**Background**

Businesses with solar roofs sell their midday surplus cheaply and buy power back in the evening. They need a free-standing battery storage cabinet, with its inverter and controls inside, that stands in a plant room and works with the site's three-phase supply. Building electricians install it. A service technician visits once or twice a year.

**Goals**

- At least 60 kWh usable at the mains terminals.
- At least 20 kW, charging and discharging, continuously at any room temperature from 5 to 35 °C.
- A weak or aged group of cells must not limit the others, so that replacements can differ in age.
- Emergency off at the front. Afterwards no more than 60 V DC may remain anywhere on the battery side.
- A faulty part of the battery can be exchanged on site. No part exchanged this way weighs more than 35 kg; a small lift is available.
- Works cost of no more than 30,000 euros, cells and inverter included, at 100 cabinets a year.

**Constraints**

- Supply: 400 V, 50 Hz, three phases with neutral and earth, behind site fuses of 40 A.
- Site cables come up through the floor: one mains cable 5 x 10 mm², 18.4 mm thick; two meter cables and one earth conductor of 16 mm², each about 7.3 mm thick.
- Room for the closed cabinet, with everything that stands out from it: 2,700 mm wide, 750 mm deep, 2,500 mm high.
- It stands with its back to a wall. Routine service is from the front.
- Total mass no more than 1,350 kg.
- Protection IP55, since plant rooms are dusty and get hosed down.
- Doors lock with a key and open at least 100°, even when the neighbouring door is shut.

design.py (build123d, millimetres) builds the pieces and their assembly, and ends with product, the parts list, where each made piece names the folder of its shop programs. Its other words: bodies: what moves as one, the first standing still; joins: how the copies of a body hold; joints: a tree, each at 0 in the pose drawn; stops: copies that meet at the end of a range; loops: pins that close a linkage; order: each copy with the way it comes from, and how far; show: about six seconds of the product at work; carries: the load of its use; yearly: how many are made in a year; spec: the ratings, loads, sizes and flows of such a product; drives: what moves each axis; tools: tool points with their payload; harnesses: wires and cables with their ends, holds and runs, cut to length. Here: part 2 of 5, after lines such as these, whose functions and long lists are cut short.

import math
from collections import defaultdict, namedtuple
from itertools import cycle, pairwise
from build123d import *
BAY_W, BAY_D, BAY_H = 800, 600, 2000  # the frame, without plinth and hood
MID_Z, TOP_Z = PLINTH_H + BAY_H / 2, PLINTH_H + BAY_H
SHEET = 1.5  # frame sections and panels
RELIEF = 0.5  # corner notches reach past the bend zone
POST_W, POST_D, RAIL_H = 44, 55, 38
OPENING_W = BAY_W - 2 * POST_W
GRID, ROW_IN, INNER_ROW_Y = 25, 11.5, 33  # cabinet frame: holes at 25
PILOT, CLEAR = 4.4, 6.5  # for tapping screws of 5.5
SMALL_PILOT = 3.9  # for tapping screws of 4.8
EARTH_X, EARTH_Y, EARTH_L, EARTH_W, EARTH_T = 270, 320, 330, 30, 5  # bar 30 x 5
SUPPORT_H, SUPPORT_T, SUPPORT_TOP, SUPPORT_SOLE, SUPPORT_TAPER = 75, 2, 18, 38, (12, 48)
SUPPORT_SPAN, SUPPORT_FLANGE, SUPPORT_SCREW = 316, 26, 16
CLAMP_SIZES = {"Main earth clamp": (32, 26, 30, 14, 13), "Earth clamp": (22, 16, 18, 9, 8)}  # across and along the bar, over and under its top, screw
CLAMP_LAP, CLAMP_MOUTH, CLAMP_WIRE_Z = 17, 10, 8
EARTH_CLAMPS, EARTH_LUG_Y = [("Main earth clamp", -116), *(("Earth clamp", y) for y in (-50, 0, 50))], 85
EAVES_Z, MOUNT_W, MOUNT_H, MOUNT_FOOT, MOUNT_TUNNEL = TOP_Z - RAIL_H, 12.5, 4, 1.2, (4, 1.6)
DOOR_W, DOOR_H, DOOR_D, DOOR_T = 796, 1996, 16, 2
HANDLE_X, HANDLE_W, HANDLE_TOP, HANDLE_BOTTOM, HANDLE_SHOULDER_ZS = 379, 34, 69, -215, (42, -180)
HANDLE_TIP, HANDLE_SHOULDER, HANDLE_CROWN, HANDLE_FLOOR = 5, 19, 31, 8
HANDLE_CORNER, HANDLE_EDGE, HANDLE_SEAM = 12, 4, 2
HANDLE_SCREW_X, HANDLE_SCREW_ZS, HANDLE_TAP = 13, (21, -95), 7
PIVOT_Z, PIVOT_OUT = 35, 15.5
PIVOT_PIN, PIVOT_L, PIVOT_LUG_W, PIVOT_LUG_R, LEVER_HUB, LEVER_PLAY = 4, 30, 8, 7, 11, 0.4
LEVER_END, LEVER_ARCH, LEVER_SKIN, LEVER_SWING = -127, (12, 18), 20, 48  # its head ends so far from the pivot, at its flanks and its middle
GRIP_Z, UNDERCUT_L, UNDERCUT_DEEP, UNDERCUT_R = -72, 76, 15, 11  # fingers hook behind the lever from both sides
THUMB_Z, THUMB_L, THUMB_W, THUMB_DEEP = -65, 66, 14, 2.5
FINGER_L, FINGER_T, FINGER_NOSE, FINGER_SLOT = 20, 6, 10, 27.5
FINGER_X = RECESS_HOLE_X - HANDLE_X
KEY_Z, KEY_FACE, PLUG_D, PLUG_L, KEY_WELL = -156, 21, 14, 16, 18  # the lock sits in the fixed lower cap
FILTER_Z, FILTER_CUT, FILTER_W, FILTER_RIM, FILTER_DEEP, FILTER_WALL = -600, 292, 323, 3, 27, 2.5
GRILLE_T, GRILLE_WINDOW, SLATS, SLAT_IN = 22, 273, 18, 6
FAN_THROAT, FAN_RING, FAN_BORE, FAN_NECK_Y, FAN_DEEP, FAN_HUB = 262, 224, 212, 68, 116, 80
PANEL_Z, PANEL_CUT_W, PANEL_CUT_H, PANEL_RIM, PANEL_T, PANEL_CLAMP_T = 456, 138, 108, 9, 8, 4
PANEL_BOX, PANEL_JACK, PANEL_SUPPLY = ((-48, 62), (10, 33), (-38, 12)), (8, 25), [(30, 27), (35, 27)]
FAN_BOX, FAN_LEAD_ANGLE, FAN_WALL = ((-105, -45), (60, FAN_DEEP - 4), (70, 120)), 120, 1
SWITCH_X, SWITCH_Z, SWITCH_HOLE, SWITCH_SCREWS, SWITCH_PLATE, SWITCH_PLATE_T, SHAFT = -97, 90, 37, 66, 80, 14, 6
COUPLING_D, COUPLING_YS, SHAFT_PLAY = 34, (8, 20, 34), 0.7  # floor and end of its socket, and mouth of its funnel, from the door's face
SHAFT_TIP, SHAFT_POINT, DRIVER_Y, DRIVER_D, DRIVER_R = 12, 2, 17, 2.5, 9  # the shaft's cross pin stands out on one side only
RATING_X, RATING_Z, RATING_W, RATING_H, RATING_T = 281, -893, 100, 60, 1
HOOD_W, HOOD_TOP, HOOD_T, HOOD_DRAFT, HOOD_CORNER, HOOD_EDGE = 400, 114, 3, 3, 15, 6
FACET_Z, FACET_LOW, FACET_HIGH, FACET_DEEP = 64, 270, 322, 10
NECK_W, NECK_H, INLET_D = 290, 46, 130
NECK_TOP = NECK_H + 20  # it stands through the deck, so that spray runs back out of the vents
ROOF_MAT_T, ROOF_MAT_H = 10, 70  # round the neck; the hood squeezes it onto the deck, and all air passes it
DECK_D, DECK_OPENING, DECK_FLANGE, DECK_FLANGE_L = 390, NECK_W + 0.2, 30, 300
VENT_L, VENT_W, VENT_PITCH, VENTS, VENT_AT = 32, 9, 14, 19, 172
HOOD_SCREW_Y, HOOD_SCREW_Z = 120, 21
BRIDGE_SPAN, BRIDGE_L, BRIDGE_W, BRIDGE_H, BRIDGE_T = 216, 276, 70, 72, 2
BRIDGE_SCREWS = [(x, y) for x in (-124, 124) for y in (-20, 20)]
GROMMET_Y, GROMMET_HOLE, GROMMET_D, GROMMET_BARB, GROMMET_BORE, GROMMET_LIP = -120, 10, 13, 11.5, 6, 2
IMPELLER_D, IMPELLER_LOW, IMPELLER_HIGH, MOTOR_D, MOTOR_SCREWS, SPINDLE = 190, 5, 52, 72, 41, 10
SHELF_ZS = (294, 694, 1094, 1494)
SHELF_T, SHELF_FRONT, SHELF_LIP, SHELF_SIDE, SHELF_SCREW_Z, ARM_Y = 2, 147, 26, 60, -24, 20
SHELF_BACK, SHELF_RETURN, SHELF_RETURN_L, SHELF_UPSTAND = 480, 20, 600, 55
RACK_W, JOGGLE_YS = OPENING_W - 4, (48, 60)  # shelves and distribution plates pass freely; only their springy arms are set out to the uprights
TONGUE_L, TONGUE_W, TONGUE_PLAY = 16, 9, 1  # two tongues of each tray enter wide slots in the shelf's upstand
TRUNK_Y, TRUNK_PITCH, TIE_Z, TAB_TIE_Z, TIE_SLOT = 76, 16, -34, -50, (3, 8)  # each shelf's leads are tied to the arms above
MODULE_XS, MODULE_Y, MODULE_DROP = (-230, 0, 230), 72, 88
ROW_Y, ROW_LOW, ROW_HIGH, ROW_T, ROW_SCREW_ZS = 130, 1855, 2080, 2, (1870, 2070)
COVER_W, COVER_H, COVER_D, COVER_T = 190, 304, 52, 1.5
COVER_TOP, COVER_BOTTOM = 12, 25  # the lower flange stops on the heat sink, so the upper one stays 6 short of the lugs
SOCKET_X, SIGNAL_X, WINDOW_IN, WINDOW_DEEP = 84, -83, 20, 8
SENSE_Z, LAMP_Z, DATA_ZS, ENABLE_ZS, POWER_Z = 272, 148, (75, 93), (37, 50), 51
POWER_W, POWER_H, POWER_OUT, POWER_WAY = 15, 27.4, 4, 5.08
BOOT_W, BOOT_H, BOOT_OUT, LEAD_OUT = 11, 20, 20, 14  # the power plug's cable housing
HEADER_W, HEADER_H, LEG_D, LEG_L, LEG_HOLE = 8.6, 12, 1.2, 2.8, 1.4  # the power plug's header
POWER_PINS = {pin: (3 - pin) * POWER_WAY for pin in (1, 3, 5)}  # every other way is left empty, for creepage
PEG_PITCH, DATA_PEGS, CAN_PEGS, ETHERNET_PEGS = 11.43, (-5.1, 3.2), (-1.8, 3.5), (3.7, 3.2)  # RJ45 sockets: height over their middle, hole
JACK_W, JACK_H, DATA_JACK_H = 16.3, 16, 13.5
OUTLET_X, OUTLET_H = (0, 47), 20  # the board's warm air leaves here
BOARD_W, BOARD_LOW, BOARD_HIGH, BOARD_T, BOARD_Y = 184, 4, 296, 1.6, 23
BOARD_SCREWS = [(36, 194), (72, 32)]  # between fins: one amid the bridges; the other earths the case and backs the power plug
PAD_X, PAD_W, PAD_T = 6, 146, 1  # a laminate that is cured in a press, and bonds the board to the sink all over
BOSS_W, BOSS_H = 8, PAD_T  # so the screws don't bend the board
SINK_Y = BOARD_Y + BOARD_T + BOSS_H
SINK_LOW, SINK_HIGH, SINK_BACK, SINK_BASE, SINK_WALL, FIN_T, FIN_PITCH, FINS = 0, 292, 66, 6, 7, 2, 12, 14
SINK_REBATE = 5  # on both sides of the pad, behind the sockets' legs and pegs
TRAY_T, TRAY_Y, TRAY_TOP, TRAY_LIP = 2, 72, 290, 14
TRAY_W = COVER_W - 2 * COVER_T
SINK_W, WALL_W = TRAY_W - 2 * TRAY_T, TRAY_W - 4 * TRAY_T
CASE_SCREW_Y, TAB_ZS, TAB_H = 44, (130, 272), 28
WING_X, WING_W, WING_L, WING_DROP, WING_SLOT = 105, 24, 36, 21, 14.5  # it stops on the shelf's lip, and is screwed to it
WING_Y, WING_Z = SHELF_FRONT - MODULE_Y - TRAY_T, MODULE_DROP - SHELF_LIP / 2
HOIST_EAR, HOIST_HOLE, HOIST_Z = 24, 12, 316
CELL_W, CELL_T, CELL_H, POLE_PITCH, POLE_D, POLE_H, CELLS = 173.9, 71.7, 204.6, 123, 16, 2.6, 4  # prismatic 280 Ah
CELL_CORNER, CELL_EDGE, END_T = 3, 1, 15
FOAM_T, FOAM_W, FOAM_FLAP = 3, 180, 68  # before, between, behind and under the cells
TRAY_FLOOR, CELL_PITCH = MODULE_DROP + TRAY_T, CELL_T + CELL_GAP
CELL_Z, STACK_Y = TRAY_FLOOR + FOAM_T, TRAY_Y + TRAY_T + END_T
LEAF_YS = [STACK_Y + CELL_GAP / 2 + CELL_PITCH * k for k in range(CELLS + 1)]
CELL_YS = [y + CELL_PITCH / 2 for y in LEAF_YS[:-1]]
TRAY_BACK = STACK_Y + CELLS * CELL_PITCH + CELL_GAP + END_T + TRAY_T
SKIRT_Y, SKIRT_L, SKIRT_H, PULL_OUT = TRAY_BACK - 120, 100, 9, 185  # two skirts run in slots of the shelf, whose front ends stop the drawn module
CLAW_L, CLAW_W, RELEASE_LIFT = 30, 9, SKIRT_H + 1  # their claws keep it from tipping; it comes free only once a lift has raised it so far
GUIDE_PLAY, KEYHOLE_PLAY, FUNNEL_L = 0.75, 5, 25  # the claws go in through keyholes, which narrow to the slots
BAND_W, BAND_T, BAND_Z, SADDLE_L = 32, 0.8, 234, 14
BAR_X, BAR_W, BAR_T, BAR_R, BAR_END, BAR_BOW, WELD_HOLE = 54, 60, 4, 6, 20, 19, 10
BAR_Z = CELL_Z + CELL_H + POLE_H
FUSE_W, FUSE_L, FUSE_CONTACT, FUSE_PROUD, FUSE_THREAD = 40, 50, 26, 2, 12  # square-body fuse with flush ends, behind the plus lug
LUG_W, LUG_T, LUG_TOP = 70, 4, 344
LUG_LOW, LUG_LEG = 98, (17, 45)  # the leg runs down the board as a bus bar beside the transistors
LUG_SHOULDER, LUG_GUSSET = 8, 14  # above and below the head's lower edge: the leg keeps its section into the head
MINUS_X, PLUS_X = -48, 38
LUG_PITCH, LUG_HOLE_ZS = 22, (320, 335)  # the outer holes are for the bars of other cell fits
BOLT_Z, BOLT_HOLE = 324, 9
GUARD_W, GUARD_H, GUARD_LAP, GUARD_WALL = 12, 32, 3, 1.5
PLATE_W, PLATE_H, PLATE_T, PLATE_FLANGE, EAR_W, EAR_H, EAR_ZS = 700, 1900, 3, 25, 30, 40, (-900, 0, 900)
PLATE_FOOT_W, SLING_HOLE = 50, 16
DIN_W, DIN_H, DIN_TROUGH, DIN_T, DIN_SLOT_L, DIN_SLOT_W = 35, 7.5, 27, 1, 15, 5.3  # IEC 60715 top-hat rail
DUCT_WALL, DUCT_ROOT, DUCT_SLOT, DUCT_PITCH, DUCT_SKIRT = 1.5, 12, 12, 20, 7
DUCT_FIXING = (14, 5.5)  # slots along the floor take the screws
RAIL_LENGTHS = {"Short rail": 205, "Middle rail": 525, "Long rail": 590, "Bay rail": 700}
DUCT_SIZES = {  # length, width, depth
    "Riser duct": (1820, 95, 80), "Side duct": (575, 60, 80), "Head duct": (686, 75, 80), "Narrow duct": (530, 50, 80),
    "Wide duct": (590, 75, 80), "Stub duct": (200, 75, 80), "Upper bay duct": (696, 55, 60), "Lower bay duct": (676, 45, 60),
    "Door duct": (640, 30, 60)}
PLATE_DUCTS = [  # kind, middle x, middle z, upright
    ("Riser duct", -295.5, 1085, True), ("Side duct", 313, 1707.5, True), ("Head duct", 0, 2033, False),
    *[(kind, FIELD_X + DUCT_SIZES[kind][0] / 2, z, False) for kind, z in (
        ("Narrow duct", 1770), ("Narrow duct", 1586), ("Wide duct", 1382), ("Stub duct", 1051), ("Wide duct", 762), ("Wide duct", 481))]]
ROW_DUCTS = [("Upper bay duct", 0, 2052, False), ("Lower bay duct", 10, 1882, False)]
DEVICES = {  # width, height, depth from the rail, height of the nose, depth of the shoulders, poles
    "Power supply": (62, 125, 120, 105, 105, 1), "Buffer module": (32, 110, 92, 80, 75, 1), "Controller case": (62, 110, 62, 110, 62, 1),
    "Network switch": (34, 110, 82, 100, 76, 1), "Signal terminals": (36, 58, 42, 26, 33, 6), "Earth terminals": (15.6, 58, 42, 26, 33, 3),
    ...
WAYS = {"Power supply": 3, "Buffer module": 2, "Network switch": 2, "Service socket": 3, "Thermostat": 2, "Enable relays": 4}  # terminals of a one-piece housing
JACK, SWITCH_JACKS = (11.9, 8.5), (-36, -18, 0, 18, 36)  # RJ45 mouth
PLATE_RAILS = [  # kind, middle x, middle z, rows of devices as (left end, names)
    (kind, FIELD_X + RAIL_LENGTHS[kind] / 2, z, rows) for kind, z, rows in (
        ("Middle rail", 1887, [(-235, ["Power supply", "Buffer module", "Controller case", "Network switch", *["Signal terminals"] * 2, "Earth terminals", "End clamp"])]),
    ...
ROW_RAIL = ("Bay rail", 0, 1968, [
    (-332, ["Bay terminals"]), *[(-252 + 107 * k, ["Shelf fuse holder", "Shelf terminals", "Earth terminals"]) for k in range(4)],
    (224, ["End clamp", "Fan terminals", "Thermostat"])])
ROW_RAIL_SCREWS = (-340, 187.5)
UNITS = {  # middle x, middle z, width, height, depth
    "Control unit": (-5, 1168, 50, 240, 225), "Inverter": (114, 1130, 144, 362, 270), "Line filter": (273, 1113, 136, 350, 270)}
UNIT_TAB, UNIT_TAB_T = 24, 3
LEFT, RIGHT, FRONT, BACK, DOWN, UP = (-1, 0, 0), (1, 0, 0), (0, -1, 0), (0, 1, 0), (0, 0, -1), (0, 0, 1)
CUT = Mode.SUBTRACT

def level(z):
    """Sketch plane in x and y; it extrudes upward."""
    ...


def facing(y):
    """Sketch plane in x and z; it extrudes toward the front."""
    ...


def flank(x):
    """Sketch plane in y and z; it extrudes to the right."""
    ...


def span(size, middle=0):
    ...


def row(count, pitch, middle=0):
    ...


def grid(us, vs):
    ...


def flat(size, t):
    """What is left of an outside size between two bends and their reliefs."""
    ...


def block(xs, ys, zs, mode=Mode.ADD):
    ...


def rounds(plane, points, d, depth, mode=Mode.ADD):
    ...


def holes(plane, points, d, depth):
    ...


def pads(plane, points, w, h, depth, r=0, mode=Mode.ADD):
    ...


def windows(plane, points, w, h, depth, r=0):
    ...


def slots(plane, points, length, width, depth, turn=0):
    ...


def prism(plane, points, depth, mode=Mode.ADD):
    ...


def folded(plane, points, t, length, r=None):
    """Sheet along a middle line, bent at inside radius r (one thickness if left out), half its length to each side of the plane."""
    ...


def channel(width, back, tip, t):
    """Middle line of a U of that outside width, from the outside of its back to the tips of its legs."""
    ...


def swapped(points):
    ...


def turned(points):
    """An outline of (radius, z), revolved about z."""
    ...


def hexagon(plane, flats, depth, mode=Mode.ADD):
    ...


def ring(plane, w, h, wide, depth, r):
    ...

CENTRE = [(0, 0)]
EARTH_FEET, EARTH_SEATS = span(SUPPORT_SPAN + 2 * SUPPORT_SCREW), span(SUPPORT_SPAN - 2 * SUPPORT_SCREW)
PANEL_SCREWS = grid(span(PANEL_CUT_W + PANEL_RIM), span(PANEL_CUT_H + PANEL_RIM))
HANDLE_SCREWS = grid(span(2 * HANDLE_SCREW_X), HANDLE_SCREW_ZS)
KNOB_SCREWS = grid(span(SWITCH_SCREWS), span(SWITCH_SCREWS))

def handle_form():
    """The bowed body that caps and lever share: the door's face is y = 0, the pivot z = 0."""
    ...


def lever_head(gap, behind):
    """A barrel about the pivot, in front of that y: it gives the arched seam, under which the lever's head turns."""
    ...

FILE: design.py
def make_handle_base():
    form, room = handle_form(), lever_head(HANDLE_SEAM, LEVER_HUB + LEVER_PLAY - PIVOT_OUT)
    with BuildPart() as base:  # sole and both caps
        add(form)
        block(span(2 * HANDLE_W), (-HANDLE_FLOOR, -2 * HANDLE_CROWN), (LEVER_END - HANDLE_SEAM, 0), CUT)
        add(room, mode=CUT)
        windows(facing(0), grid(span(2 * FINGER_X), [0]), FINGER_T + 1, FINGER_SLOT + 1, HANDLE_FLOOR)
        pads(facing(0), CENTRE, PIVOT_LUG_W, 2 * PIVOT_LUG_R, PIVOT_OUT)
        rounds(flank(-PIVOT_LUG_W / 2), [(-PIVOT_OUT, 0)], 2 * PIVOT_LUG_R, PIVOT_LUG_W)
        rounds(flank(-PIVOT_L / 2), [(-PIVOT_OUT, 0)], PIVOT_PIN, PIVOT_L)
        holes(facing(-KEY_FACE), [(0, KEY_Z)], KEY_WELL, HANDLE_CROWN)
        holes(facing(-KEY_FACE), [(0, KEY_Z)], PLUG_D + 0.1, -PLUG_L - 0.1)
        holes(facing(0), HANDLE_SCREWS, 4, HANDLE_TAP)  # M4, for either hand
    return base.part


def handed_lever(hand):
    """hand: the side of the finger that drives the rod."""
    form, head, pivot, fork = handle_form(), lever_head(0, -LEVER_SKIN), (-PIVOT_OUT, 0), PIVOT_LUG_W + LEVER_PLAY
    with BuildPart() as lever:
        block(span(HANDLE_W + 2), (-HANDLE_FLOOR, -2 * HANDLE_CROWN), (LEVER_END, 0))
        rounds(flank(-HANDLE_W / 2 - 1), [pivot], 2 * LEVER_HUB, HANDLE_W + 2)
        add(head)
        add(form, mode=Mode.INTERSECT)
        windows(flank(-HANDLE_W), [(-HANDLE_FLOOR, GRIP_Z)], 2 * UNDERCUT_DEEP, UNDERCUT_L, 2 * HANDLE_W, UNDERCUT_R)
        slots(facing(THUMB_DEEP - HANDLE_CROWN), [(0, THUMB_Z)], THUMB_L, THUMB_W, THUMB_DEEP + 1, 90)  # thumb hollow
        with BuildSketch(flank(hand * FINGER_X - FINGER_T / 2)):
            with Locations(Location(pivot, LEVER_SWING / 2)):
                Rectangle(FINGER_L, FINGER_NOSE - 2, align=(Align.MIN, Align.CENTER))
                with Locations((FINGER_L, 0)):
                    Circle(FINGER_NOSE / 2)
        extrude(amount=FINGER_T, dir=RIGHT)
        block(span(fork), (0, -LEVER_SKIN), span(2 * LEVER_HUB + 2), CUT)
        holes(flank(-fork / 2), [pivot], 2 * (PIVOT_LUG_R + LEVER_PLAY), fork)
        holes(flank(-PIVOT_L / 2 - LEVER_PLAY), [pivot], PIVOT_PIN + 0.1, PIVOT_L + 2 * LEVER_PLAY)
    return lever.part


def make_handle_lever():
    return handed_lever(1)


def make_right_handle_lever():
    return handed_lever(-1)


def make_lock_plug():
    with BuildPart() as plug:
        rounds(facing(-KEY_FACE), CENTRE, PLUG_D, -PLUG_L)
        chamfer(plug.edges().group_by(Axis.Y)[0], 0.5)
        windows(facing(-KEY_FACE), CENTRE, 2, 7, -10)  # keyway: upright it is open
    return plug.part


def make_rating_plate():
    with BuildPart() as plate:
        pads(facing(0), CENTRE, RATING_W, RATING_H, RATING_T, 3)
    return plate.part


# ================================================================ what the doors carry (the door's outer face is y = 0)
def filter_frame():
    """Rim, collar and barbs for a cut-out of 292."""
    collar = FILTER_CUT - 1
    pads(facing(0), CENTRE, FILTER_W, FILTER_W, FILTER_RIM, 6)
    pads(facing(0), CENTRE, collar, collar, -FILTER_DEEP)
    windows(facing(-FILTER_RIM), CENTRE, collar - 2 * FILTER_WALL, collar - 2 * FILTER_WALL, FILTER_WALL - FILTER_RIM - FILTER_DEEP)
    for side in (-1, 1):
        barb = [(side * collar / 2, DOOR_T), (side * (FILTER_CUT / 2 + 0.6), DOOR_T), (side * collar / 2, DOOR_T + 6)]
        for at in row(3, 110):
            prism(level(at - 10), barb, 20)
            prism(flank(at - 10), swapped(barb), 20)
        pockets = grid([DOOR_T + 4], span(110))  # between the barbs
        windows(flank(side * collar / 2), pockets, 7, 70, -side * FILTER_WALL / 2)
        windows(level(side * collar / 2), swapped(pockets), 70, 7, -side * FILTER_WALL / 2)


def louvre_grille():
    face = -FILTER_RIM - GRILLE_T
    with BuildPart() as grille:
        pads(facing(-FILTER_RIM), CENTRE, FILTER_W, FILTER_W, GRILLE_T, 6)
        fillet(grille.edges().group_by(Axis.Y)[0], 3)
        windows(facing(-FILTER_RIM), CENTRE, GRILLE_WINDOW, GRILLE_WINDOW, GRILLE_T)
        windows(facing(face), grid([0], span(GRILLE_WINDOW + 1)), FILTER_W, 1, -0.6)  # seams of the hinged front
        with BuildSketch(flank(-GRILLE_WINDOW / 2)):
            with Locations(*grid([face + SLAT_IN], row(SLATS, GRILLE_WINDOW / SLATS))):
                Rectangle(13, 2, rotation=45)
        extrude(amount=GRILLE_WINDOW)
        pads(facing(-FILTER_RIM), grid(row(3, GRILLE_WINDOW / 4), [0]), 2, GRILLE_WINDOW, GRILLE_T - 3)
    return grille.part


def make_filter_housing():
    back, grille = facing(FILTER_DEEP), louvre_grille()
    with BuildPart() as housing:
        filter_frame()
        add(grille)
        with BuildSketch(back):
            RectangleRounded(FAN_THROAT, FAN_THROAT, 20)
            for k in range(8):
                Rectangle(2 * FAN_THROAT, 4, rotation=22.5 * k, mode=CUT)
            Circle(16, mode=CUT)
        extrude(amount=FILTER_WALL, mode=CUT)
        with BuildSketch(back.offset(FILTER_WALL)):
            for size in range(360, 20, -20):
                Rectangle(size, size, rotation=45)
                Rectangle(size - 4, size - 4, rotation=45, mode=CUT)
            Rectangle(FAN_THROAT + 8, FAN_THROAT + 8, mode=Mode.INTERSECT)
        extrude(amount=1)
    return housing.part


def funnel(square, diameter, mode):
    """From the square throat to the fan's ring."""
    corners = [Vector(math.cos(a), 0, math.sin(a)) for a in (math.radians(45 * k) for k in range(1, 10))]
    arcs = [[c * diameter / 2 + Vector(0, FAN_NECK_Y, 0) for c in corners[k:k + 3]] for k in (0, 2, 4, 6)]
    mouth = Face(Wire([Edge.make_three_point_arc(*arc) for arc in arcs]))
    throat = Face(Wire.make_polygon([c * square / math.sqrt(2) + Vector(0, FILTER_DEEP, 0) for c in corners[:8:2]]))
    loft([throat, mouth], ruled=True, mode=mode)


def make_door_fan_housing():
    grille = louvre_grille()
    with BuildPart() as housing:
        filter_frame()
        add(grille)
        funnel(FAN_THROAT, FAN_RING, Mode.ADD)
        rounds(facing(FAN_NECK_Y), CENTRE, FAN_RING, FAN_NECK_Y - FAN_DEEP)
        block(*FAN_BOX)  # terminal box
        funnel(FAN_THROAT - 12, FAN_BORE, CUT)
        holes(facing(FAN_NECK_Y), CENTRE, FAN_BORE, FAN_NECK_Y - FAN_DEEP)
        windows(facing(FILTER_DEEP), CENTRE, FAN_THROAT - 12, FAN_THROAT - 12, FILTER_WALL)
    return housing.part


def make_filter_mat():
    size = FILTER_CUT - 1 - 2 * FILTER_WALL
    with BuildPart() as mat:
        pads(facing(-FILTER_RIM), CENTRE, size, size, -20)
    return mat.part


def make_door_fan_guard():
    with BuildPart() as guard:
        with BuildSketch(facing(FAN_DEEP)):
            for radius in range(FAN_BORE // 2 + 2, FAN_HUB // 2, -10):
                Circle(radius)
                Circle(radius - 1.6, mode=CUT)
            with PolarLocations((FAN_RING + FAN_HUB) / 4 - 2, 4):
                Rectangle((FAN_RING - FAN_HUB) / 2 + 8, 7)
            with PolarLocations((FAN_BORE + FAN_HUB) / 4, 1, FAN_LEAD_ANGLE):  # channel for the motor's leads
                Rectangle((FAN_RING - FAN_HUB) / 2, 10)
        extrude(amount=-2)
        with BuildSketch(facing(FAN_DEEP)):  # wall ring
            Circle(FAN_BORE / 2)
            Circle(FAN_BORE / 2 - FAN_WALL, mode=CUT)
        extrude(amount=FAN_DEEP - FAN_NECK_Y)
    return guard.part


def make_door_fan_motor():
    with BuildPart() as motor:
        rounds(facing(FAN_DEEP), CENTRE, FAN_HUB, 10)
        rounds(facing(FAN_DEEP), CENTRE, FAN_HUB - 16, -4)
        rounds(facing(FAN_DEEP), CENTRE, SPINDLE, 36)
        holes(facing(FAN_DEEP + 4), CENTRE, 16, 2)
        rounds(facing(FAN_DEEP + 4), grid(span(32), span(32)), 8, -2)  # screws of the flange
    return motor.part


def make_door_fan_rotor():
    back, depth = FAN_DEEP - 10.2, 34
    with BuildPart() as rotor:
        for k in range(7):
            blade = Plane(Pos(0, back - depth / 2, 0) * Rot(0, 360 * k / 7, 0) * Rot(68, 0, 0))
            prism(blade, [(30, -12), (110, -42), (110, 42), (30, 12)], 1.5)
        rounds(facing(back), CENTRE, FAN_BORE - 6, depth, Mode.INTERSECT)
        rounds(facing(back), CENTRE, FAN_HUB, depth)
        holes(facing(back), CENTRE, SPINDLE + 0.1, 26)
    return rotor.part


def make_touch_panel():
    with BuildPart() as panel:
        pads(facing(0), CENTRE, PANEL_CUT_W + 3 * PANEL_RIM, PANEL_CUT_H + 3 * PANEL_RIM, PANEL_T, 5)  # bezel
        pads(facing(0), CENTRE, PANEL_CUT_W - 1, PANEL_CUT_H - 1, -PANEL_BOX[1][0], 2)
        block(*PANEL_BOX)
        windows(level(PANEL_BOX[2][1]), [PANEL_JACK], *JACK, -3)  # RJ45
        holes(level(PANEL_BOX[2][1]), PANEL_SUPPLY, 3.5, -3)
        windows(facing(PANEL_BOX[1][1]), grid([-20], row(6, 6, -13)), 24, 2.5, 1.5)  # vents
        windows(facing(-PANEL_T), CENTRE, PANEL_CUT_W - 10, PANEL_CUT_H - 10, -1.5)  # screen
        holes(facing(0), PANEL_SCREWS, 4, 6)
    return panel.part


def make_panel_clamp():
    with BuildPart() as clamp:
        ring(facing(DOOR_T), PANEL_CUT_W + 2 * PANEL_RIM + 2, PANEL_CUT_H + 2 * PANEL_RIM + 2, PANEL_RIM + 1, -PANEL_CLAMP_T, 3)
        holes(facing(DOOR_T), PANEL_SCREWS, 4.5, -PANEL_CLAMP_T)
    return clamp.part


def make_knob_plate():
    with BuildPart() as plate:
        pads(facing(0), CENTRE, SWITCH_PLATE, SWITCH_PLATE, SWITCH_PLATE_T, 6)
        rounds(facing(0), CENTRE, SWITCH_HOLE - 0.5, -8)
        holes(facing(8), CENTRE, 26.2, SWITCH_PLATE_T + 8)
        holes(facing(0), KNOB_SCREWS, 4, 10)
    return plate.part


def make_switch_knob():
    face = facing(-SWITCH_PLATE_T - 0.1)
    with BuildPart() as knob:
        rounds(face, CENTRE, 62, 8)
        pads(face, CENTRE, 16, 70, 32, 6)
        holes(flank(-8), [(-SWITCH_PLATE_T - 20, 22)], 8, 16)  # for a padlock
    return knob.part


def make_knob_coupling():
    (floor, throat, mouth), socket = COUPLING_YS, SHAFT + SHAFT_PLAY
    with BuildPart() as coupling:
        rounds(facing(mouth), CENTRE, 26, mouth + 0.1 + SWITCH_PLATE_T)
        rounds(facing(mouth), CENTRE, COUPLING_D, mouth - floor - 0.1)
        windows(facing(mouth), CENTRE, socket, socket, mouth - floor)
        windows(facing(mouth), [(0, (DRIVER_R + 1) / 2)], DRIVER_D + 1.5, DRIVER_R + 1, mouth - floor)  # keyway: the door shuts only if knob and switch agree
        with Locations(facing(mouth)):  # the funnel finds a shaft that is 13 off
            Cone(COUPLING_D / 2 - 2, socket / 2, mouth - throat, align=(Align.CENTER, Align.CENTER, Align.MIN), mode=CUT)
    return coupling.part


# ================================================================ roof fans (the roof's top is z = 0)
HOOD_LEAN = math.tan(math.radians(HOOD_DRAFT))
HOOD_SIDES = [Plane((side * (HOOD_W / 2 - HOOD_SCREW_Z * HOOD_LEAN), 0, NECK_H + HOOD_SCREW_Z), BACK, (side, 0, HOOD_LEAN)) for side in (-1, 1)]
HOOD_SCREWS = grid(span(2 * HOOD_SCREW_Y), [0])
MOTOR_HOLES = grid(span(MOTOR_SCREWS), span(MOTOR_SCREWS))


def hood_form(wall):
    """The hood's outside, or with a wall the room in it."""
    width, low = HOOD_W - 2 * wall, HOOD_W / 2 - wall - (FACET_Z - NECK_H) * HOOD_LEAN
    with BuildPart() as form:
        with BuildSketch(level(NECK_H)):
            RectangleRounded(width, width, HOOD_CORNER - wall)
        extrude(amount=HOOD_TOP - NECK_H - wall, taper=HOOD_DRAFT)
        for side in (-1, 1):  # the sloping facet in front and behind; its flanks lie at 45 degrees
            for z, wide, deep in ((FACET_Z - 2, FACET_LOW, -0.5), (HOOD_TOP, FACET_HIGH - 2 * FACET_DEEP, FACET_DEEP)):
                with BuildSketch(level(z)):
                    with Locations((0, side * (low - deep + 10))):
                        Trapezoid(wide + 40 + wall, 20, 45, rotation=90 + 90 * side)
            loft(ruled=True, mode=CUT)
        fillet(form.edges().group_by(Axis.Z)[-1], HOOD_EDGE - wall)
    return form.part


def make_hood():
    with BuildPart() as hood:
        add(hood_form(0))
        add(hood_form(HOOD_T), mode=CUT)
        for side in HOOD_SIDES:
            holes(side.offset(1), HOOD_SCREWS, CLEAR, -HOOD_T - 2)
    return hood.part


def make_grommet():
    nose = -SHEET - 2 * GROMMET_LIP
    with BuildPart() as grommet:  # its cone leads the barb through the hole
        turned([(d / 2, z) for d, z in ((GROMMET_BORE, nose), (GROMMET_HOLE - 1, nose), (GROMMET_BARB, -SHEET - 1), (GROMMET_BARB, -SHEET), (GROMMET_HOLE, -SHEET),
                                        (GROMMET_HOLE, 0), (GROMMET_D, 0), (GROMMET_D, GROMMET_LIP), (GROMMET_BORE, GROMMET_LIP))])
    return grommet.part


def make_fan_neck():
    with BuildPart() as neck:
        for plane in (facing(0), flank(0)):
            folded(plane, channel(NECK_W, 0, NECK_TOP, SHEET), SHEET, flat(NECK_W, SHEET))
        for at in span(NECK_W - SHEET):  # the walls close the corners, which are welded tight
            block(span(NECK_W), span(SHEET, at), (2 * SHEET + RELIEF, NECK_TOP))
            block(span(SHEET, at), span(NECK_W - 2 * (SHEET + RELIEF)), (2 * SHEET + RELIEF, NECK_TOP))
        holes(level(0), CENTRE, INLET_D, SHEET)
        holes(level(0), [(0, GROMMET_Y)], GROMMET_D + 3, SHEET)
        holes(level(0), BRIDGE_SCREWS, CLEAR, SHEET)
    return neck.part


def make_fan_deck():
    x, z = HOOD_W / 2 - HOOD_T - SHEET / 2 * (1 + HOOD_LEAN), NECK_H + SHEET / 2
    tip = x - DECK_FLANGE * HOOD_LEAN
    with BuildPart() as deck:
        folded(facing(0), [(-tip, z + DECK_FLANGE), (-x, z), (x, z), (tip, z + DECK_FLANGE)], SHEET, DECK_FLANGE_L)
        pads(level(NECK_H), CENTRE, flat(HOOD_W - 2 * HOOD_T, SHEET), DECK_D, SHEET, 10)
        windows(level(NECK_H), CENTRE, DECK_OPENING, DECK_OPENING, SHEET)
        windows(level(NECK_H), grid(row(VENTS, VENT_PITCH), span(2 * VENT_AT)), VENT_W, VENT_L, SHEET)
        windows(level(NECK_H), grid(span(2 * VENT_AT), row(VENTS + 8, VENT_PITCH)), VENT_L, VENT_W, SHEET)
        for side in HOOD_SIDES:
            holes(side, HOOD_SCREWS, PILOT, -HOOD_T - 2 * SHEET)
    return deck.part


def make_roof_mat():
    outside = NECK_W + 2 * ROOF_MAT_T
    with BuildPart() as mat:
        ring(level(NECK_H + SHEET), outside, outside, ROOF_MAT_T, HOOD_TOP - HOOD_T - NECK_H - SHEET + 1, ROOF_MAT_T + 2)
    return mat.part


def make_fan_bridge():
    foot = SHEET + BRIDGE_T / 2
    with BuildPart() as bridge:
        folded(facing(0), [(-BRIDGE_L / 2, foot), *channel(BRIDGE_SPAN, BRIDGE_H + BRIDGE_T, foot, BRIDGE_T), (BRIDGE_L / 2, foot)], BRIDGE_T, BRIDGE_W)
        holes(level(SHEET), BRIDGE_SCREWS, CLEAR, BRIDGE_T)
        holes(level(BRIDGE_H), MOTOR_HOLES, 4.5, BRIDGE_T)
    return bridge.part


def make_roof_fan_motor():
    with BuildPart() as motor:
        rounds(level(BRIDGE_H), CENTRE, MOTOR_D, IMPELLER_HIGH + 0.2 - BRIDGE_H)
        rounds(level(BRIDGE_H), CENTRE, SPINDLE, -42)
        holes(level(BRIDGE_H), MOTOR_HOLES, 4, -10)
    return motor.part


def make_roof_fan_impeller():
    with BuildPart() as impeller:
        with BuildSketch(level(IMPELLER_LOW)):
            with PolarLocations(78, 7):
                Rectangle(48, 2, rotation=60)  # blades lean backward
        extrude(amount=IMPELLER_HIGH - IMPELLER_LOW)
        rounds(level(IMPELLER_LOW), CENTRE, IMPELLER_D, 2)
        holes(level(IMPELLER_LOW), CENTRE, INLET_D, 2)
        rounds(level(IMPELLER_HIGH), CENTRE, IMPELLER_D, -2)
        rounds(level(IMPELLER_HIGH), CENTRE, MOTOR_D, -26)
        holes(level(IMPELLER_HIGH), CENTRE, SPINDLE + 0.1, -22.2)
    return impeller.part


# ================================================================ racks and modules
ARM_SCREW_YS = (INNER_ROW_Y, BAY_D - INNER_ROW_Y)
CASE_SCREWS = grid([CASE_SCREW_Y], TAB_ZS)
POWER_LEGS = [(SOCKET_X, POWER_Z + z) for z in POWER_PINS.values()]
TONGUE_XS = span(WALL_W + 2 * TRAY_T + TONGUE_W)
TRUNK_YS = [TRUNK_Y + TRUNK_PITCH * k for k in range(len(SHELF_ZS))]
TIE_SLOT_YS = row(len(TRUNK_YS) + 1, TRUNK_PITCH, sum(TRUNK_YS) / len(TRUNK_YS))


def rack_arm(side, t):
    """Middle line of an arm's joggled tip, from the front upright inward."""
    return [(side * (width - t) / 2, y) for width, y in zip((OPENING_W, OPENING_W, RACK_W), (ARM_Y, *JOGGLE_YS))]


def guide_slot(x, side):
    """Outline of the way for one skirt of the module at x: keyhole, funnel and slot. Its outer edge guides, its inner one clears the skirt's bend."""
    stop, back, half = MODULE_Y + SKIRT_Y - PULL_OUT, MODULE_Y + SKIRT_Y + SKIRT_L + 2, TRAY_T / 2 + GUIDE_PLAY
    mouth = stop + CLAW_L + 2 * KEYHOLE_PLAY
    outer, inner = ([(wide, stop), (wide, mouth), (narrow, mouth + FUNNEL_L), (narrow, back)]
                    for wide, narrow in ((TRAY_T / 2 + CLAW_W + KEYHOLE_PLAY, half), (-TRAY_T / 2 - KEYHOLE_PLAY, -half - TRAY_T)))
    return [(x + side * ((TRAY_W - TRAY_T) / 2 + u), y) for u, y in outer + inner[::-1]]


def make_shelf():
    h, depth, middle = SHELF_T / 2, SHELF_BACK - SHELF_FRONT, (SHELF_FRONT + SHELF_BACK) / 2
    front, back, low = SHELF_FRONT + h, SHELF_BACK - h, h - SHELF_LIP
    tongues = [x + u for x in MODULE_XS for u in TONGUE_XS]
    with BuildPart() as shelf:
        folded(facing(middle), channel(RACK_W, 0, -SHELF_SIDE, SHELF_T), SHELF_T, flat(depth, SHELF_T))
        folded(flank(0), [(front, -SHELF_LIP + 2 * SHELF_T + RELIEF), (front, -h), (back, -h), (back, SHELF_UPSTAND)], SHELF_T, flat(RACK_W, SHELF_T))
        folded(flank(0), [(SHELF_FRONT + SHELF_RETURN, low), (front, low), (front, -2 * SHELF_T)], SHELF_T, SHELF_RETURN_L)
        for side in (-1, 1):  # the sides reach on to the uprights
            tip = rack_arm(side, SHELF_T)
            folded(level(-SHELF_SIDE / 2 - 3), [*tip, *((x, BAY_D - y) for x, y in reversed(tip))], SHELF_T, SHELF_SIDE - 6)
            for x in MODULE_XS:
                prism(level(0), guide_slot(x, side), -SHELF_T, CUT)
        across = shelf.edges().filter_by(Axis.X).group_by(Axis.Y)
        fillet(across[0] + across[-1], 3)
        holes(flank(-OPENING_W / 2), grid(ARM_SCREW_YS, [SHELF_SCREW_Z]), CLEAR, OPENING_W)
        windows(flank(-RACK_W / 2), grid(TIE_SLOT_YS, [TIE_Z]), *TIE_SLOT, SHELF_T, 1)
        holes(facing(SHELF_FRONT), grid({*row(14, 2 * GRID), *(x + WING_X for x in MODULE_XS)}, [-SHELF_LIP / 2]), PILOT, -SHELF_T)
        windows(facing(SHELF_BACK), grid(tongues, [0]), TONGUE_W + 6 * TONGUE_PLAY, 2 * (TRAY_T + TONGUE_PLAY), 4 * SHELF_T)
    return shelf.part


def make_module_tray():
    h, length, middle, heel = TRAY_T / 2, TRAY_BACK - TRAY_Y, (TRAY_Y + TRAY_BACK) / 2, SKIRT_Y + SKIRT_L
    wing, root = (WING_Y + 2 * TRAY_T + RELIEF, WING_Y + WING_L), (heel + TRAY_T, TRAY_BACK - 2 * TRAY_T - RELIEF)
    lips, tongue = (wing[1] + TRAY_T, SKIRT_Y - TRAY_T), (root[0], TRAY_BACK + TONGUE_L)
    toe, sole = TRAY_W / 2 + CLAW_W, MODULE_DROP - SHELF_T - RELEASE_LIFT - h
    with BuildPart() as tray:
        folded(flank(0), [(middle + y, z) for y, z in channel(length, MODULE_DROP, TRAY_TOP, TRAY_T)], TRAY_T, WALL_W)
        folded(facing(sum(lips) / 2), channel(TRAY_W, MODULE_DROP, MODULE_DROP + TRAY_LIP, TRAY_T), TRAY_T, lips[1] - lips[0])
        folded(facing(heel - SKIRT_L / 2), channel(TRAY_W, TRAY_FLOOR, MODULE_DROP - SKIRT_H, TRAY_T), TRAY_T, SKIRT_L)
        folded(facing(heel - CLAW_L / 2), [(-toe, sole), *channel(TRAY_W, TRAY_FLOOR, sole, TRAY_T), (toe, sole)], TRAY_T, CLAW_L)
        for z in TAB_ZS:  # tabs that carry the converter
            folded(level(z), channel(TRAY_W, TRAY_Y + TRAY_T, CASE_SCREW_Y - 8, TRAY_T), TRAY_T, TAB_H)
        for y, inward in ((TRAY_Y, 1), (TRAY_BACK, -1)):  # saddles lead the strap round the corners; on the bench a hoist lifts the 30 kg by the ears
            folded(level(BAND_Z), channel(TRAY_W, y, y + inward * SADDLE_L, TRAY_T), TRAY_T, BAND_W + 4)
            pads(facing(y), [(0, TRAY_TOP)], HOIST_EAR, 2 * (HOIST_Z - TRAY_TOP) + HOIST_EAR, -inward * TRAY_T, 10)
            holes(facing(y), [(0, HOIST_Z)], HOIST_HOLE, -inward * TRAY_T)
        block(TONGUE_XS, root, (MODULE_DROP, TRAY_FLOOR))
        pads(level(MODULE_DROP), grid(TONGUE_XS, [sum(tongue) / 2]), TONGUE_W, tongue[1] - tongue[0], TRAY_T, 4)
        block((0, WING_X), wing, (MODULE_DROP, TRAY_FLOOR))
        folded(flank(WING_X), [(WING_Y + h, MODULE_DROP - WING_DROP), (WING_Y + h, MODULE_DROP + h), (wing[1], MODULE_DROP + h)], TRAY_T, WING_W)
        slots(facing(WING_Y), [(WING_X, WING_Z)], WING_SLOT, CLEAR, -TRAY_T)
        holes(flank(-TRAY_W / 2), CASE_SCREWS, 4.5, TRAY_W)
    return tray.part


def make_end_plate():
    with BuildPart() as plate:
        block(span(WALL_W - 1), span(END_T), (CELL_Z, CELL_Z + CELL_H))
    return plate.part


def make_cell():
    with BuildPart() as cell:
        pads(level(0), CENTRE, CELL_W, CELL_T, CELL_H, CELL_CORNER)
        chamfer(cell.edges().group_by(Axis.Z)[0], CELL_EDGE)
        windows(level(CELL_H), CENTRE, 28, 28, -1)  # vent
        rounds(level(CELL_H), grid(span(POLE_PITCH), [0]), POLE_D, POLE_H)
    return cell.part


def make_cell_separator():
    """One strip of foam that winds between the cells, with a flap under each. It is drawn at its free thickness."""
    low, sole = CELL_Z + FOAM_T + RELIEF, TRAY_FLOOR + FOAM_T / 2
    with BuildPart() as separator:
        folded(level((low + CELL_Z + CELL_H) / 2), [(x * (-1) ** k, y) for k, y in enumerate(LEAF_YS, 1) for x in span(FOAM_W - FOAM_T)], FOAM_T, CELL_Z + CELL_H - low)
        for y in LEAF_YS[1:]:
            folded(flank(0), [(y, low), (y, sole), (y - FOAM_FLAP, sole)], FOAM_T, flat(FOAM_W, FOAM_T))
    return separator.part


def make_cell_strap():
    length, middle = TRAY_BACK - TRAY_Y, [(0, (TRAY_Y + TRAY_BACK) / 2)]
    with BuildPart() as strap:
        pads(level(-BAND_W / 2), middle, TRAY_W + 2 * BAND_T, length + 2 * BAND_T, BAND_W, 2 * TRAY_T + BAND_T)
        windows(level(-BAND_W / 2), middle, TRAY_W, length, BAND_W, 2 * TRAY_T)
    return strap.part


def cell_bar(terminal, face):
    """Along one row of poles, with a bow between each two that gives as the cells swell, then up to its bolt."""
    side, y, z = math.copysign(1, terminal), face + BAR_T / 2, BAR_Z + BAR_T / 2
    bows = [(gap + u, z + BAR_BOW - abs(u)) for gap in LEAF_YS[1:-1] for u in row(3, BAR_BOW)]
    with BuildPart() as bar:
        folded(flank(side * BAR_X), [(y, LUG_TOP), (y, z), *bows, (CELL_YS[-1] + BAR_END, z)], BAR_T, BAR_W, BAR_R)
        holes(level(BAR_Z), grid([side * POLE_PITCH / 2], CELL_YS), WELD_HOLE, BAR_T)  # laser-welded round these
        holes(facing(face), [(terminal, BOLT_Z)], BOLT_HOLE + 1, -BAR_T)
    return bar.part


def make_plus_bar():
    return cell_bar(PLUS_X, BOARD_Y + FUSE_L)


def make_minus_bar():
    return cell_bar(MINUS_X, BOARD_Y)


def make_cell_fuse():
    with BuildPart() as fuse:  # a shorted bridge leg draws 5 kA, and melts it in 1 ms; the leg's copper on the board bears ten times that
        pads(facing(FUSE_PROUD), CENTRE, FUSE_W, FUSE_W, 2 * FUSE_PROUD - FUSE_L, 4)
        rounds(facing(0), CENTRE, FUSE_CONTACT, -FUSE_L)
        for y, inward in ((0, -1), (FUSE_L, 1)):
            holes(facing(y), CENTRE, 8, inward * FUSE_THREAD)  # M8
    return fuse.part


def make_converter_lug():
    with BuildPart() as lug:
        block(span(LUG_W), (BOARD_Y - LUG_T, BOARD_Y), (COVER_H, LUG_TOP))
        block(LUG_LEG, (BOARD_Y - LUG_T, BOARD_Y), (LUG_LOW, COVER_H + LUG_SHOULDER))
        prism(facing(BOARD_Y), [(LUG_LEG[0], COVER_H - LUG_GUSSET), (LUG_LEG[0], COVER_H), (LUG_LEG[0] - LUG_GUSSET, COVER_H)], LUG_T)
        holes(facing(BOARD_Y), grid(span(2 * LUG_PITCH), LUG_HOLE_ZS), CLEAR, LUG_T)
        holes(facing(BOARD_Y), [(0, BOLT_Z)], BOLT_HOLE, LUG_T)
    return lug.part


def make_pole_guard():
    edge, faces = PLUS_X + LUG_W / 2, (BOARD_Y - LUG_T, BOARD_Y)
    with BuildPart() as guard:
        block((edge - GUARD_LAP, edge + GUARD_W), (faces[0] - GUARD_WALL, faces[1] + GUARD_WALL), (LUG_TOP - GUARD_H, LUG_TOP))
        block((edge - GUARD_LAP, edge), faces, (COVER_H, LUG_TOP), CUT)
        block((edge + GUARD_WALL, edge + GUARD_W - GUARD_WALL), faces, (COVER_H, LUG_TOP), CUT)
    return guard.part


def make_heat_sink():
    height, depth, middle = SINK_HIGH - SINK_LOW, SINK_BACK - SINK_Y, (SINK_Y + SINK_BACK) / 2
    left, right = span(PAD_W, PAD_X)
    with BuildPart() as sink:
        with BuildSketch(level(SINK_LOW)):
            with Locations((0, SINK_Y + SINK_BASE / 2)):
                Rectangle(SINK_W, SINK_BASE)
            with Locations(*grid(span(SINK_W - SINK_WALL), [middle])):
                Rectangle(SINK_WALL, depth)
            with Locations(*grid(row(FINS, FIN_PITCH), [middle])):
                Rectangle(FIN_T, depth)
            for start, stop in ((-SINK_W / 2, left), (right, SINK_W / 2)):  # beside the pad the base steps back
                with Locations((start, SINK_Y)):
                    Rectangle(stop - start, SINK_REBATE + SINK_BASE, align=Align.MIN)
                    Rectangle(stop - start, SINK_REBATE, align=Align.MIN, mode=CUT)
        extrude(amount=height)
        for side in (-1, 1):
            holes(flank(side * SINK_W / 2), CASE_SCREWS, 4, -side * SINK_WALL)  # M4
        pads(facing(SINK_Y), BOARD_SCREWS, BOSS_W, BOSS_W, BOSS_H)
        holes(facing(SINK_Y - BOSS_H), BOARD_SCREWS, 4, -BOSS_H - SINK_BASE)  # M4
    return sink.part


def make_thermal_pad():
    with BuildPart() as pad:
        pads(facing(SINK_Y), [(PAD_X, (BOARD_LOW + SINK_HIGH) / 2)], PAD_W, SINK_HIGH - BOARD_LOW, PAD_T)
        windows(facing(SINK_Y), BOARD_SCREWS, BOSS_W + 1, BOSS_W + 1, PAD_T)
    return pad.part


def peg_holes(jacks, above, d):
    holes(level(0), [(x + u, y + above) for x, y in jacks for u in span(PEG_PITCH)], d, BOARD_T)


def jacks(ys, above, d):
    """Upright RJ45 sockets on a board's top, their pegs in its holes."""
    with BuildPart() as sockets:
        pads(level(BOARD_T), [(0, sum(ys) / len(ys))], JACK_W, max(ys) - min(ys) + JACK_W, JACK_H)
        windows(level(BOARD_T + JACK_H), grid([0], ys), *JACK, -3)  # RJ45
        rounds(level(0), grid(span(PEG_PITCH), [y + above for y in ys]), d - 0.2, BOARD_T)
    return sockets.part


def make_converter_board():
    with BuildPart() as board:  # underside on z = 0; y is the module's height
        pads(level(0), [(0, (BOARD_LOW + BOARD_HIGH) / 2)], BOARD_W, BOARD_HIGH - BOARD_LOW, BOARD_T)
        holes(level(0), BOARD_SCREWS, 4.3, BOARD_T)
        holes(level(0), POWER_LEGS, LEG_HOLE, BOARD_T)
        peg_holes(grid([SIGNAL_X], DATA_ZS), *DATA_PEGS)
    return board.part

def make_power_socket():
    middle, ways, seat = [(SOCKET_X, POWER_Z)], row(5, POWER_WAY, POWER_Z), BOARD_Y - HEADER_H
    with BuildPart() as socket:  # pluggable terminal, pitch 5.08: the header with its plug in
        pads(facing(BOARD_Y), middle, HEADER_W, POWER_H, HEADER_H)
        rounds(facing(BOARD_Y), POWER_LEGS, LEG_D, -LEG_L)
        pads(facing(seat), middle, POWER_W, len(ways) * POWER_WAY, seat + POWER_OUT, 1)
        pads(facing(0), middle, BOOT_W, BOOT_H, BOOT_OUT, 2)
        holes(flank(SOCKET_X + POWER_W / 2), grid([1], ways), 3.8, -3)  # clamp screws
    return socket.part


def make_module_cover():
    h, edge = COVER_T / 2, (COVER_W - WINDOW_IN) / 2
    with BuildPart() as cover:
        folded(level(COVER_H / 2), channel(COVER_W, 0, COVER_D, COVER_T), COVER_T, flat(COVER_H, COVER_T))
        folded(flank(0), [(COVER_BOTTOM, h), (h, h), (h, COVER_H - h), (COVER_TOP, COVER_H - h)], COVER_T, flat(COVER_W, COVER_T))
        block(OUTLET_X, (0, COVER_TOP), (COVER_H - OUTLET_H, COVER_H), CUT)
        for x, z, high in ((-edge, SENSE_Z, 20), (-edge, sum(DATA_ZS) / 2, 36), (-edge, sum(ENABLE_ZS) / 2, 27), (edge, POWER_Z, 32)):
            windows(facing(0), [(x, z)], WINDOW_IN, high, -WINDOW_DEEP)
        holes(facing(0), [(SIGNAL_X, LAMP_Z)], 5, -COVER_T)
        windows(level(0), grid(row(14, FIN_PITCH), [13]), 5, 10, COVER_T)  # air inlet
        holes(flank(-COVER_W / 2), CASE_SCREWS, 4.5, COVER_W)
    return cover.part


# ================================================================ plates, rails and ducts
def duct_screws(kind):
    return span(DUCT_SIZES[kind][0] * 0.6 // 10 * 10)


def rail_slots(kind):
    return row(RAIL_LENGTHS[kind] // GRID, GRID)


def rail_screws(kind):
    return ROW_RAIL_SCREWS if kind == "Bay rail" else (rail_slots(kind)[1], rail_slots(kind)[-2])


def unit_screws(kind):
    _, _, w, h, _ = UNITS[kind]
    return grid(span(w - 16) if w > 100 else [0], span(h + UNIT_TAB))


def fixings_for(rails, ducts):
    """Where a plate takes the screws of its rails and ducts."""
    return ([(x + u, z) for kind, x, z, _ in rails for u in rail_screws(kind)]
            + [(x, z + u) if upright else (x + u, z) for kind, x, z, upright in ducts for u in duct_screws(kind)])


PLATE_TAPS = [(x, z - MID_Z) for x, z in fixings_for(PLATE_RAILS, PLATE_DUCTS) + [(UNITS[k][0] + u, UNITS[k][1] + v) for k in UNITS for u, v in unit_screws(k)]]
ROW_PILOTS = [(x, z - ROW_LOW) for x, z in fixings_for([ROW_RAIL], ROW_DUCTS)]
EAR_SCREWS = grid(span(OPENING_W + 2 * ROW_IN), EAR_ZS)


def make_mounting_plate():
    width, corners = flat(PLATE_W, PLATE_T), span(PLATE_W + 2 * EAR_W - PLATE_FOOT_W)
    with BuildPart() as plate:
        pads(facing(0), CENTRE, width, PLATE_H, -PLATE_T, 3)
        for z in span(EAR_ZS[-1]):  # flanges between the ears
            folded(level(z), channel(PLATE_W, 0, PLATE_FLANGE, PLATE_T), PLATE_T, EAR_ZS[-1] - 2 * EAR_H)
        pads(facing(0), grid([0], EAR_ZS), PLATE_W + 2 * EAR_W, EAR_H, -PLATE_T, 3)
        for ear, end in ((EAR_ZS[0], RAIL_H - BAY_H / 2), (EAR_ZS[-1], PLATE_H / 2)):  # it stands on the lower depth rails, and is slung by the upper ears
            pads(facing(0), grid(corners, [(ear + end) / 2]), PLATE_FOOT_W, abs(end - ear), -PLATE_T, 3)
        holes(facing(0), grid(span(PLATE_W + SLING_HOLE), [PLATE_H / 2 - EAR_H / 2]), SLING_HOLE, -PLATE_T)
        holes(facing(0), EAR_SCREWS, CLEAR, -PLATE_T)
        holes(facing(0), PLATE_TAPS, 5, -PLATE_T)  # M5
    return plate.part


def make_distribution_plate():
    height, front, back = ROW_HIGH - ROW_LOW, TIE_SLOT_YS[0] - 6 - ROW_Y, TIE_SLOT_YS[-1] + 6 - ROW_Y
    left, right = ([(x, y - ROW_Y) for x, y in rack_arm(side, ROW_T)] for side in (-1, 1))
    with BuildPart() as plate:
        folded(level(height / 2), [*left, *grid(span(RACK_W - ROW_T), [ROW_T / 2]), *reversed(right)], ROW_T, height)
        prism(flank(-RACK_W / 2), [(front, 0), (front, TAB_TIE_Z - 10), (back, TAB_TIE_Z - 10), (back, TAB_TIE_Z + 10), (-5 * ROW_T, 0)], ROW_T)  # tab for the leads' ties
        windows(flank(-RACK_W / 2), [(y - ROW_Y, TAB_TIE_Z) for y in TIE_SLOT_YS], *TIE_SLOT, ROW_T, 1)
        holes(flank(-OPENING_W / 2), [(INNER_ROW_Y - ROW_Y, z - ROW_LOW) for z in ROW_SCREW_ZS], CLEAR, OPENING_W)
        holes(facing(0), ROW_PILOTS, SMALL_PILOT, -ROW_T)
        for kind, _, z, _ in ROW_DUCTS:  # the ducts open into the next bay
            _, width, depth = DUCT_SIZES[kind]
            windows(flank(-OPENING_W / 2), [(-depth / 2 - 3, z - ROW_LOW)], depth - 10, width - 4 * DUCT_WALL, OPENING_W, 5)
    return plate.part


def make_earth_bar():
    with BuildPart() as bar:  # its top is z = 0
        pads(level(0), CENTRE, EARTH_W, EARTH_L, -EARTH_T)
        holes(level(0), grid([0], EARTH_SEATS), CLEAR, -EARTH_T)
        holes(level(0), [(0, EARTH_LUG_Y)], 6, -EARTH_T)  # M6 for a cable lug
    return bar.part


def make_earth_bar_support():
    """Its foot points to the front, its seat to the back."""
    h, (knee, waist) = SUPPORT_T / 2, SUPPORT_TAPER
    edge = [(SUPPORT_SOLE / 2, 0), (SUPPORT_SOLE / 2, knee), (SUPPORT_TOP / 2, waist), (SUPPORT_TOP / 2, SUPPORT_H)]
    with BuildPart() as support:
        folded(flank(0), [(-SUPPORT_FLANGE, h), (0, h), (0, SUPPORT_H - h), (SUPPORT_FLANGE, SUPPORT_H - h)], SUPPORT_T, SUPPORT_SOLE)
        prism(facing(SUPPORT_FLANGE), [*edge, *((-x, z) for x, z in reversed(edge))], 2 * SUPPORT_FLANGE, Mode.INTERSECT)
        holes(level(0), [(0, -SUPPORT_SCREW)], CLEAR, SUPPORT_T)
        holes(level(SUPPORT_H), [(0, SUPPORT_SCREW)], PILOT, -SUPPORT_T)
    return support.part


def make_bar_clamp(kind):
    """It hooks over the bar's left edge, which is x = 0; its screw draws conductor and bar together."""
    across, along, over, under, screw = CLAMP_SIZES[kind]
    middle = CLAMP_LAP - across / 2
    with BuildPart() as clamp:
        pads(flank(CLAMP_LAP), [(0, (over - under) / 2)], along, over + under, -across, 2)
        block((0, CLAMP_LAP), span(along), (-EARTH_T, 0), CUT)
        for side in (-1, 1):
            windows(flank(middle + side * across / 2), [(0, CLAMP_WIRE_Z)], CLAMP_MOUTH, CLAMP_MOUTH, -side * 3)
        hexagon(Plane((middle, 0, over)), screw, screw / 2)
        windows(level(over + screw / 2), [(middle, 0)], 2 * screw, 1.2, -1.5)
    return clamp.part


def make_tie_mount():
    with BuildPart() as mount:
        pads(level(0), CENTRE, MOUNT_W, MOUNT_W, MOUNT_FOOT, 1)
        pads(level(0), CENTRE, MOUNT_H, 2 * MOUNT_H, MOUNT_H)
        windows(flank(-MOUNT_W / 2), [(0, MOUNT_FOOT + MOUNT_TUNNEL[1] / 2)], *MOUNT_TUNNEL, MOUNT_W)
    return mount.part


def make_din_rail(kind):
    lip = DIN_T / 2 - DIN_H
    with BuildPart() as rail:
        folded(flank(0), swapped([(-DIN_W / 2, lip), *channel(DIN_TROUGH, 0, lip, DIN_T), (DIN_W / 2, lip)]), DIN_T, RAIL_LENGTHS[kind], 0.8)
        slots(facing(0), grid(rail_slots(kind), [0]), DIN_SLOT_L, DIN_SLOT_W, DIN_T)
    return rail.part


def duct_slots(kind):
    return row(DUCT_SIZES[kind][0] // DUCT_PITCH, DUCT_PITCH)


def make_duct(kind):
    length, width, depth = DUCT_SIZES[kind]
    with BuildPart() as duct:
        pads(facing(0), CENTRE, length, width - 2 * DUCT_WALL, depth - DUCT_WALL)
        windows(facing(-DUCT_WALL), CENTRE, length, width - 4 * DUCT_WALL, depth)
        windows(facing(-DUCT_ROOT), grid(duct_slots(kind), [0]), DUCT_SLOT, width, depth)
        slots(facing(0), grid(duct_screws(kind), [0]), *DUCT_FIXING, DUCT_WALL)
    return duct.part


def make_duct_cover(kind):
    length, width, depth = DUCT_SIZES[kind]
    with BuildPart() as cover:
        pads(facing(-depth), CENTRE, length, width, -DUCT_SKIRT)
        windows(facing(DUCT_WALL - depth), CENTRE, length, width - 2 * DUCT_WALL, -DUCT_SKIRT)
    return cover.part


# ================================================================ rail devices (the rail's face is y = 0)
def poles(kind):
    ways = WAYS.get(kind, DEVICES[kind][5])
    return row(ways, DEVICES[kind][0] / ways)


def mouth_y(kind):
    return -min(0.6 * DEVICES[kind][4], 62)
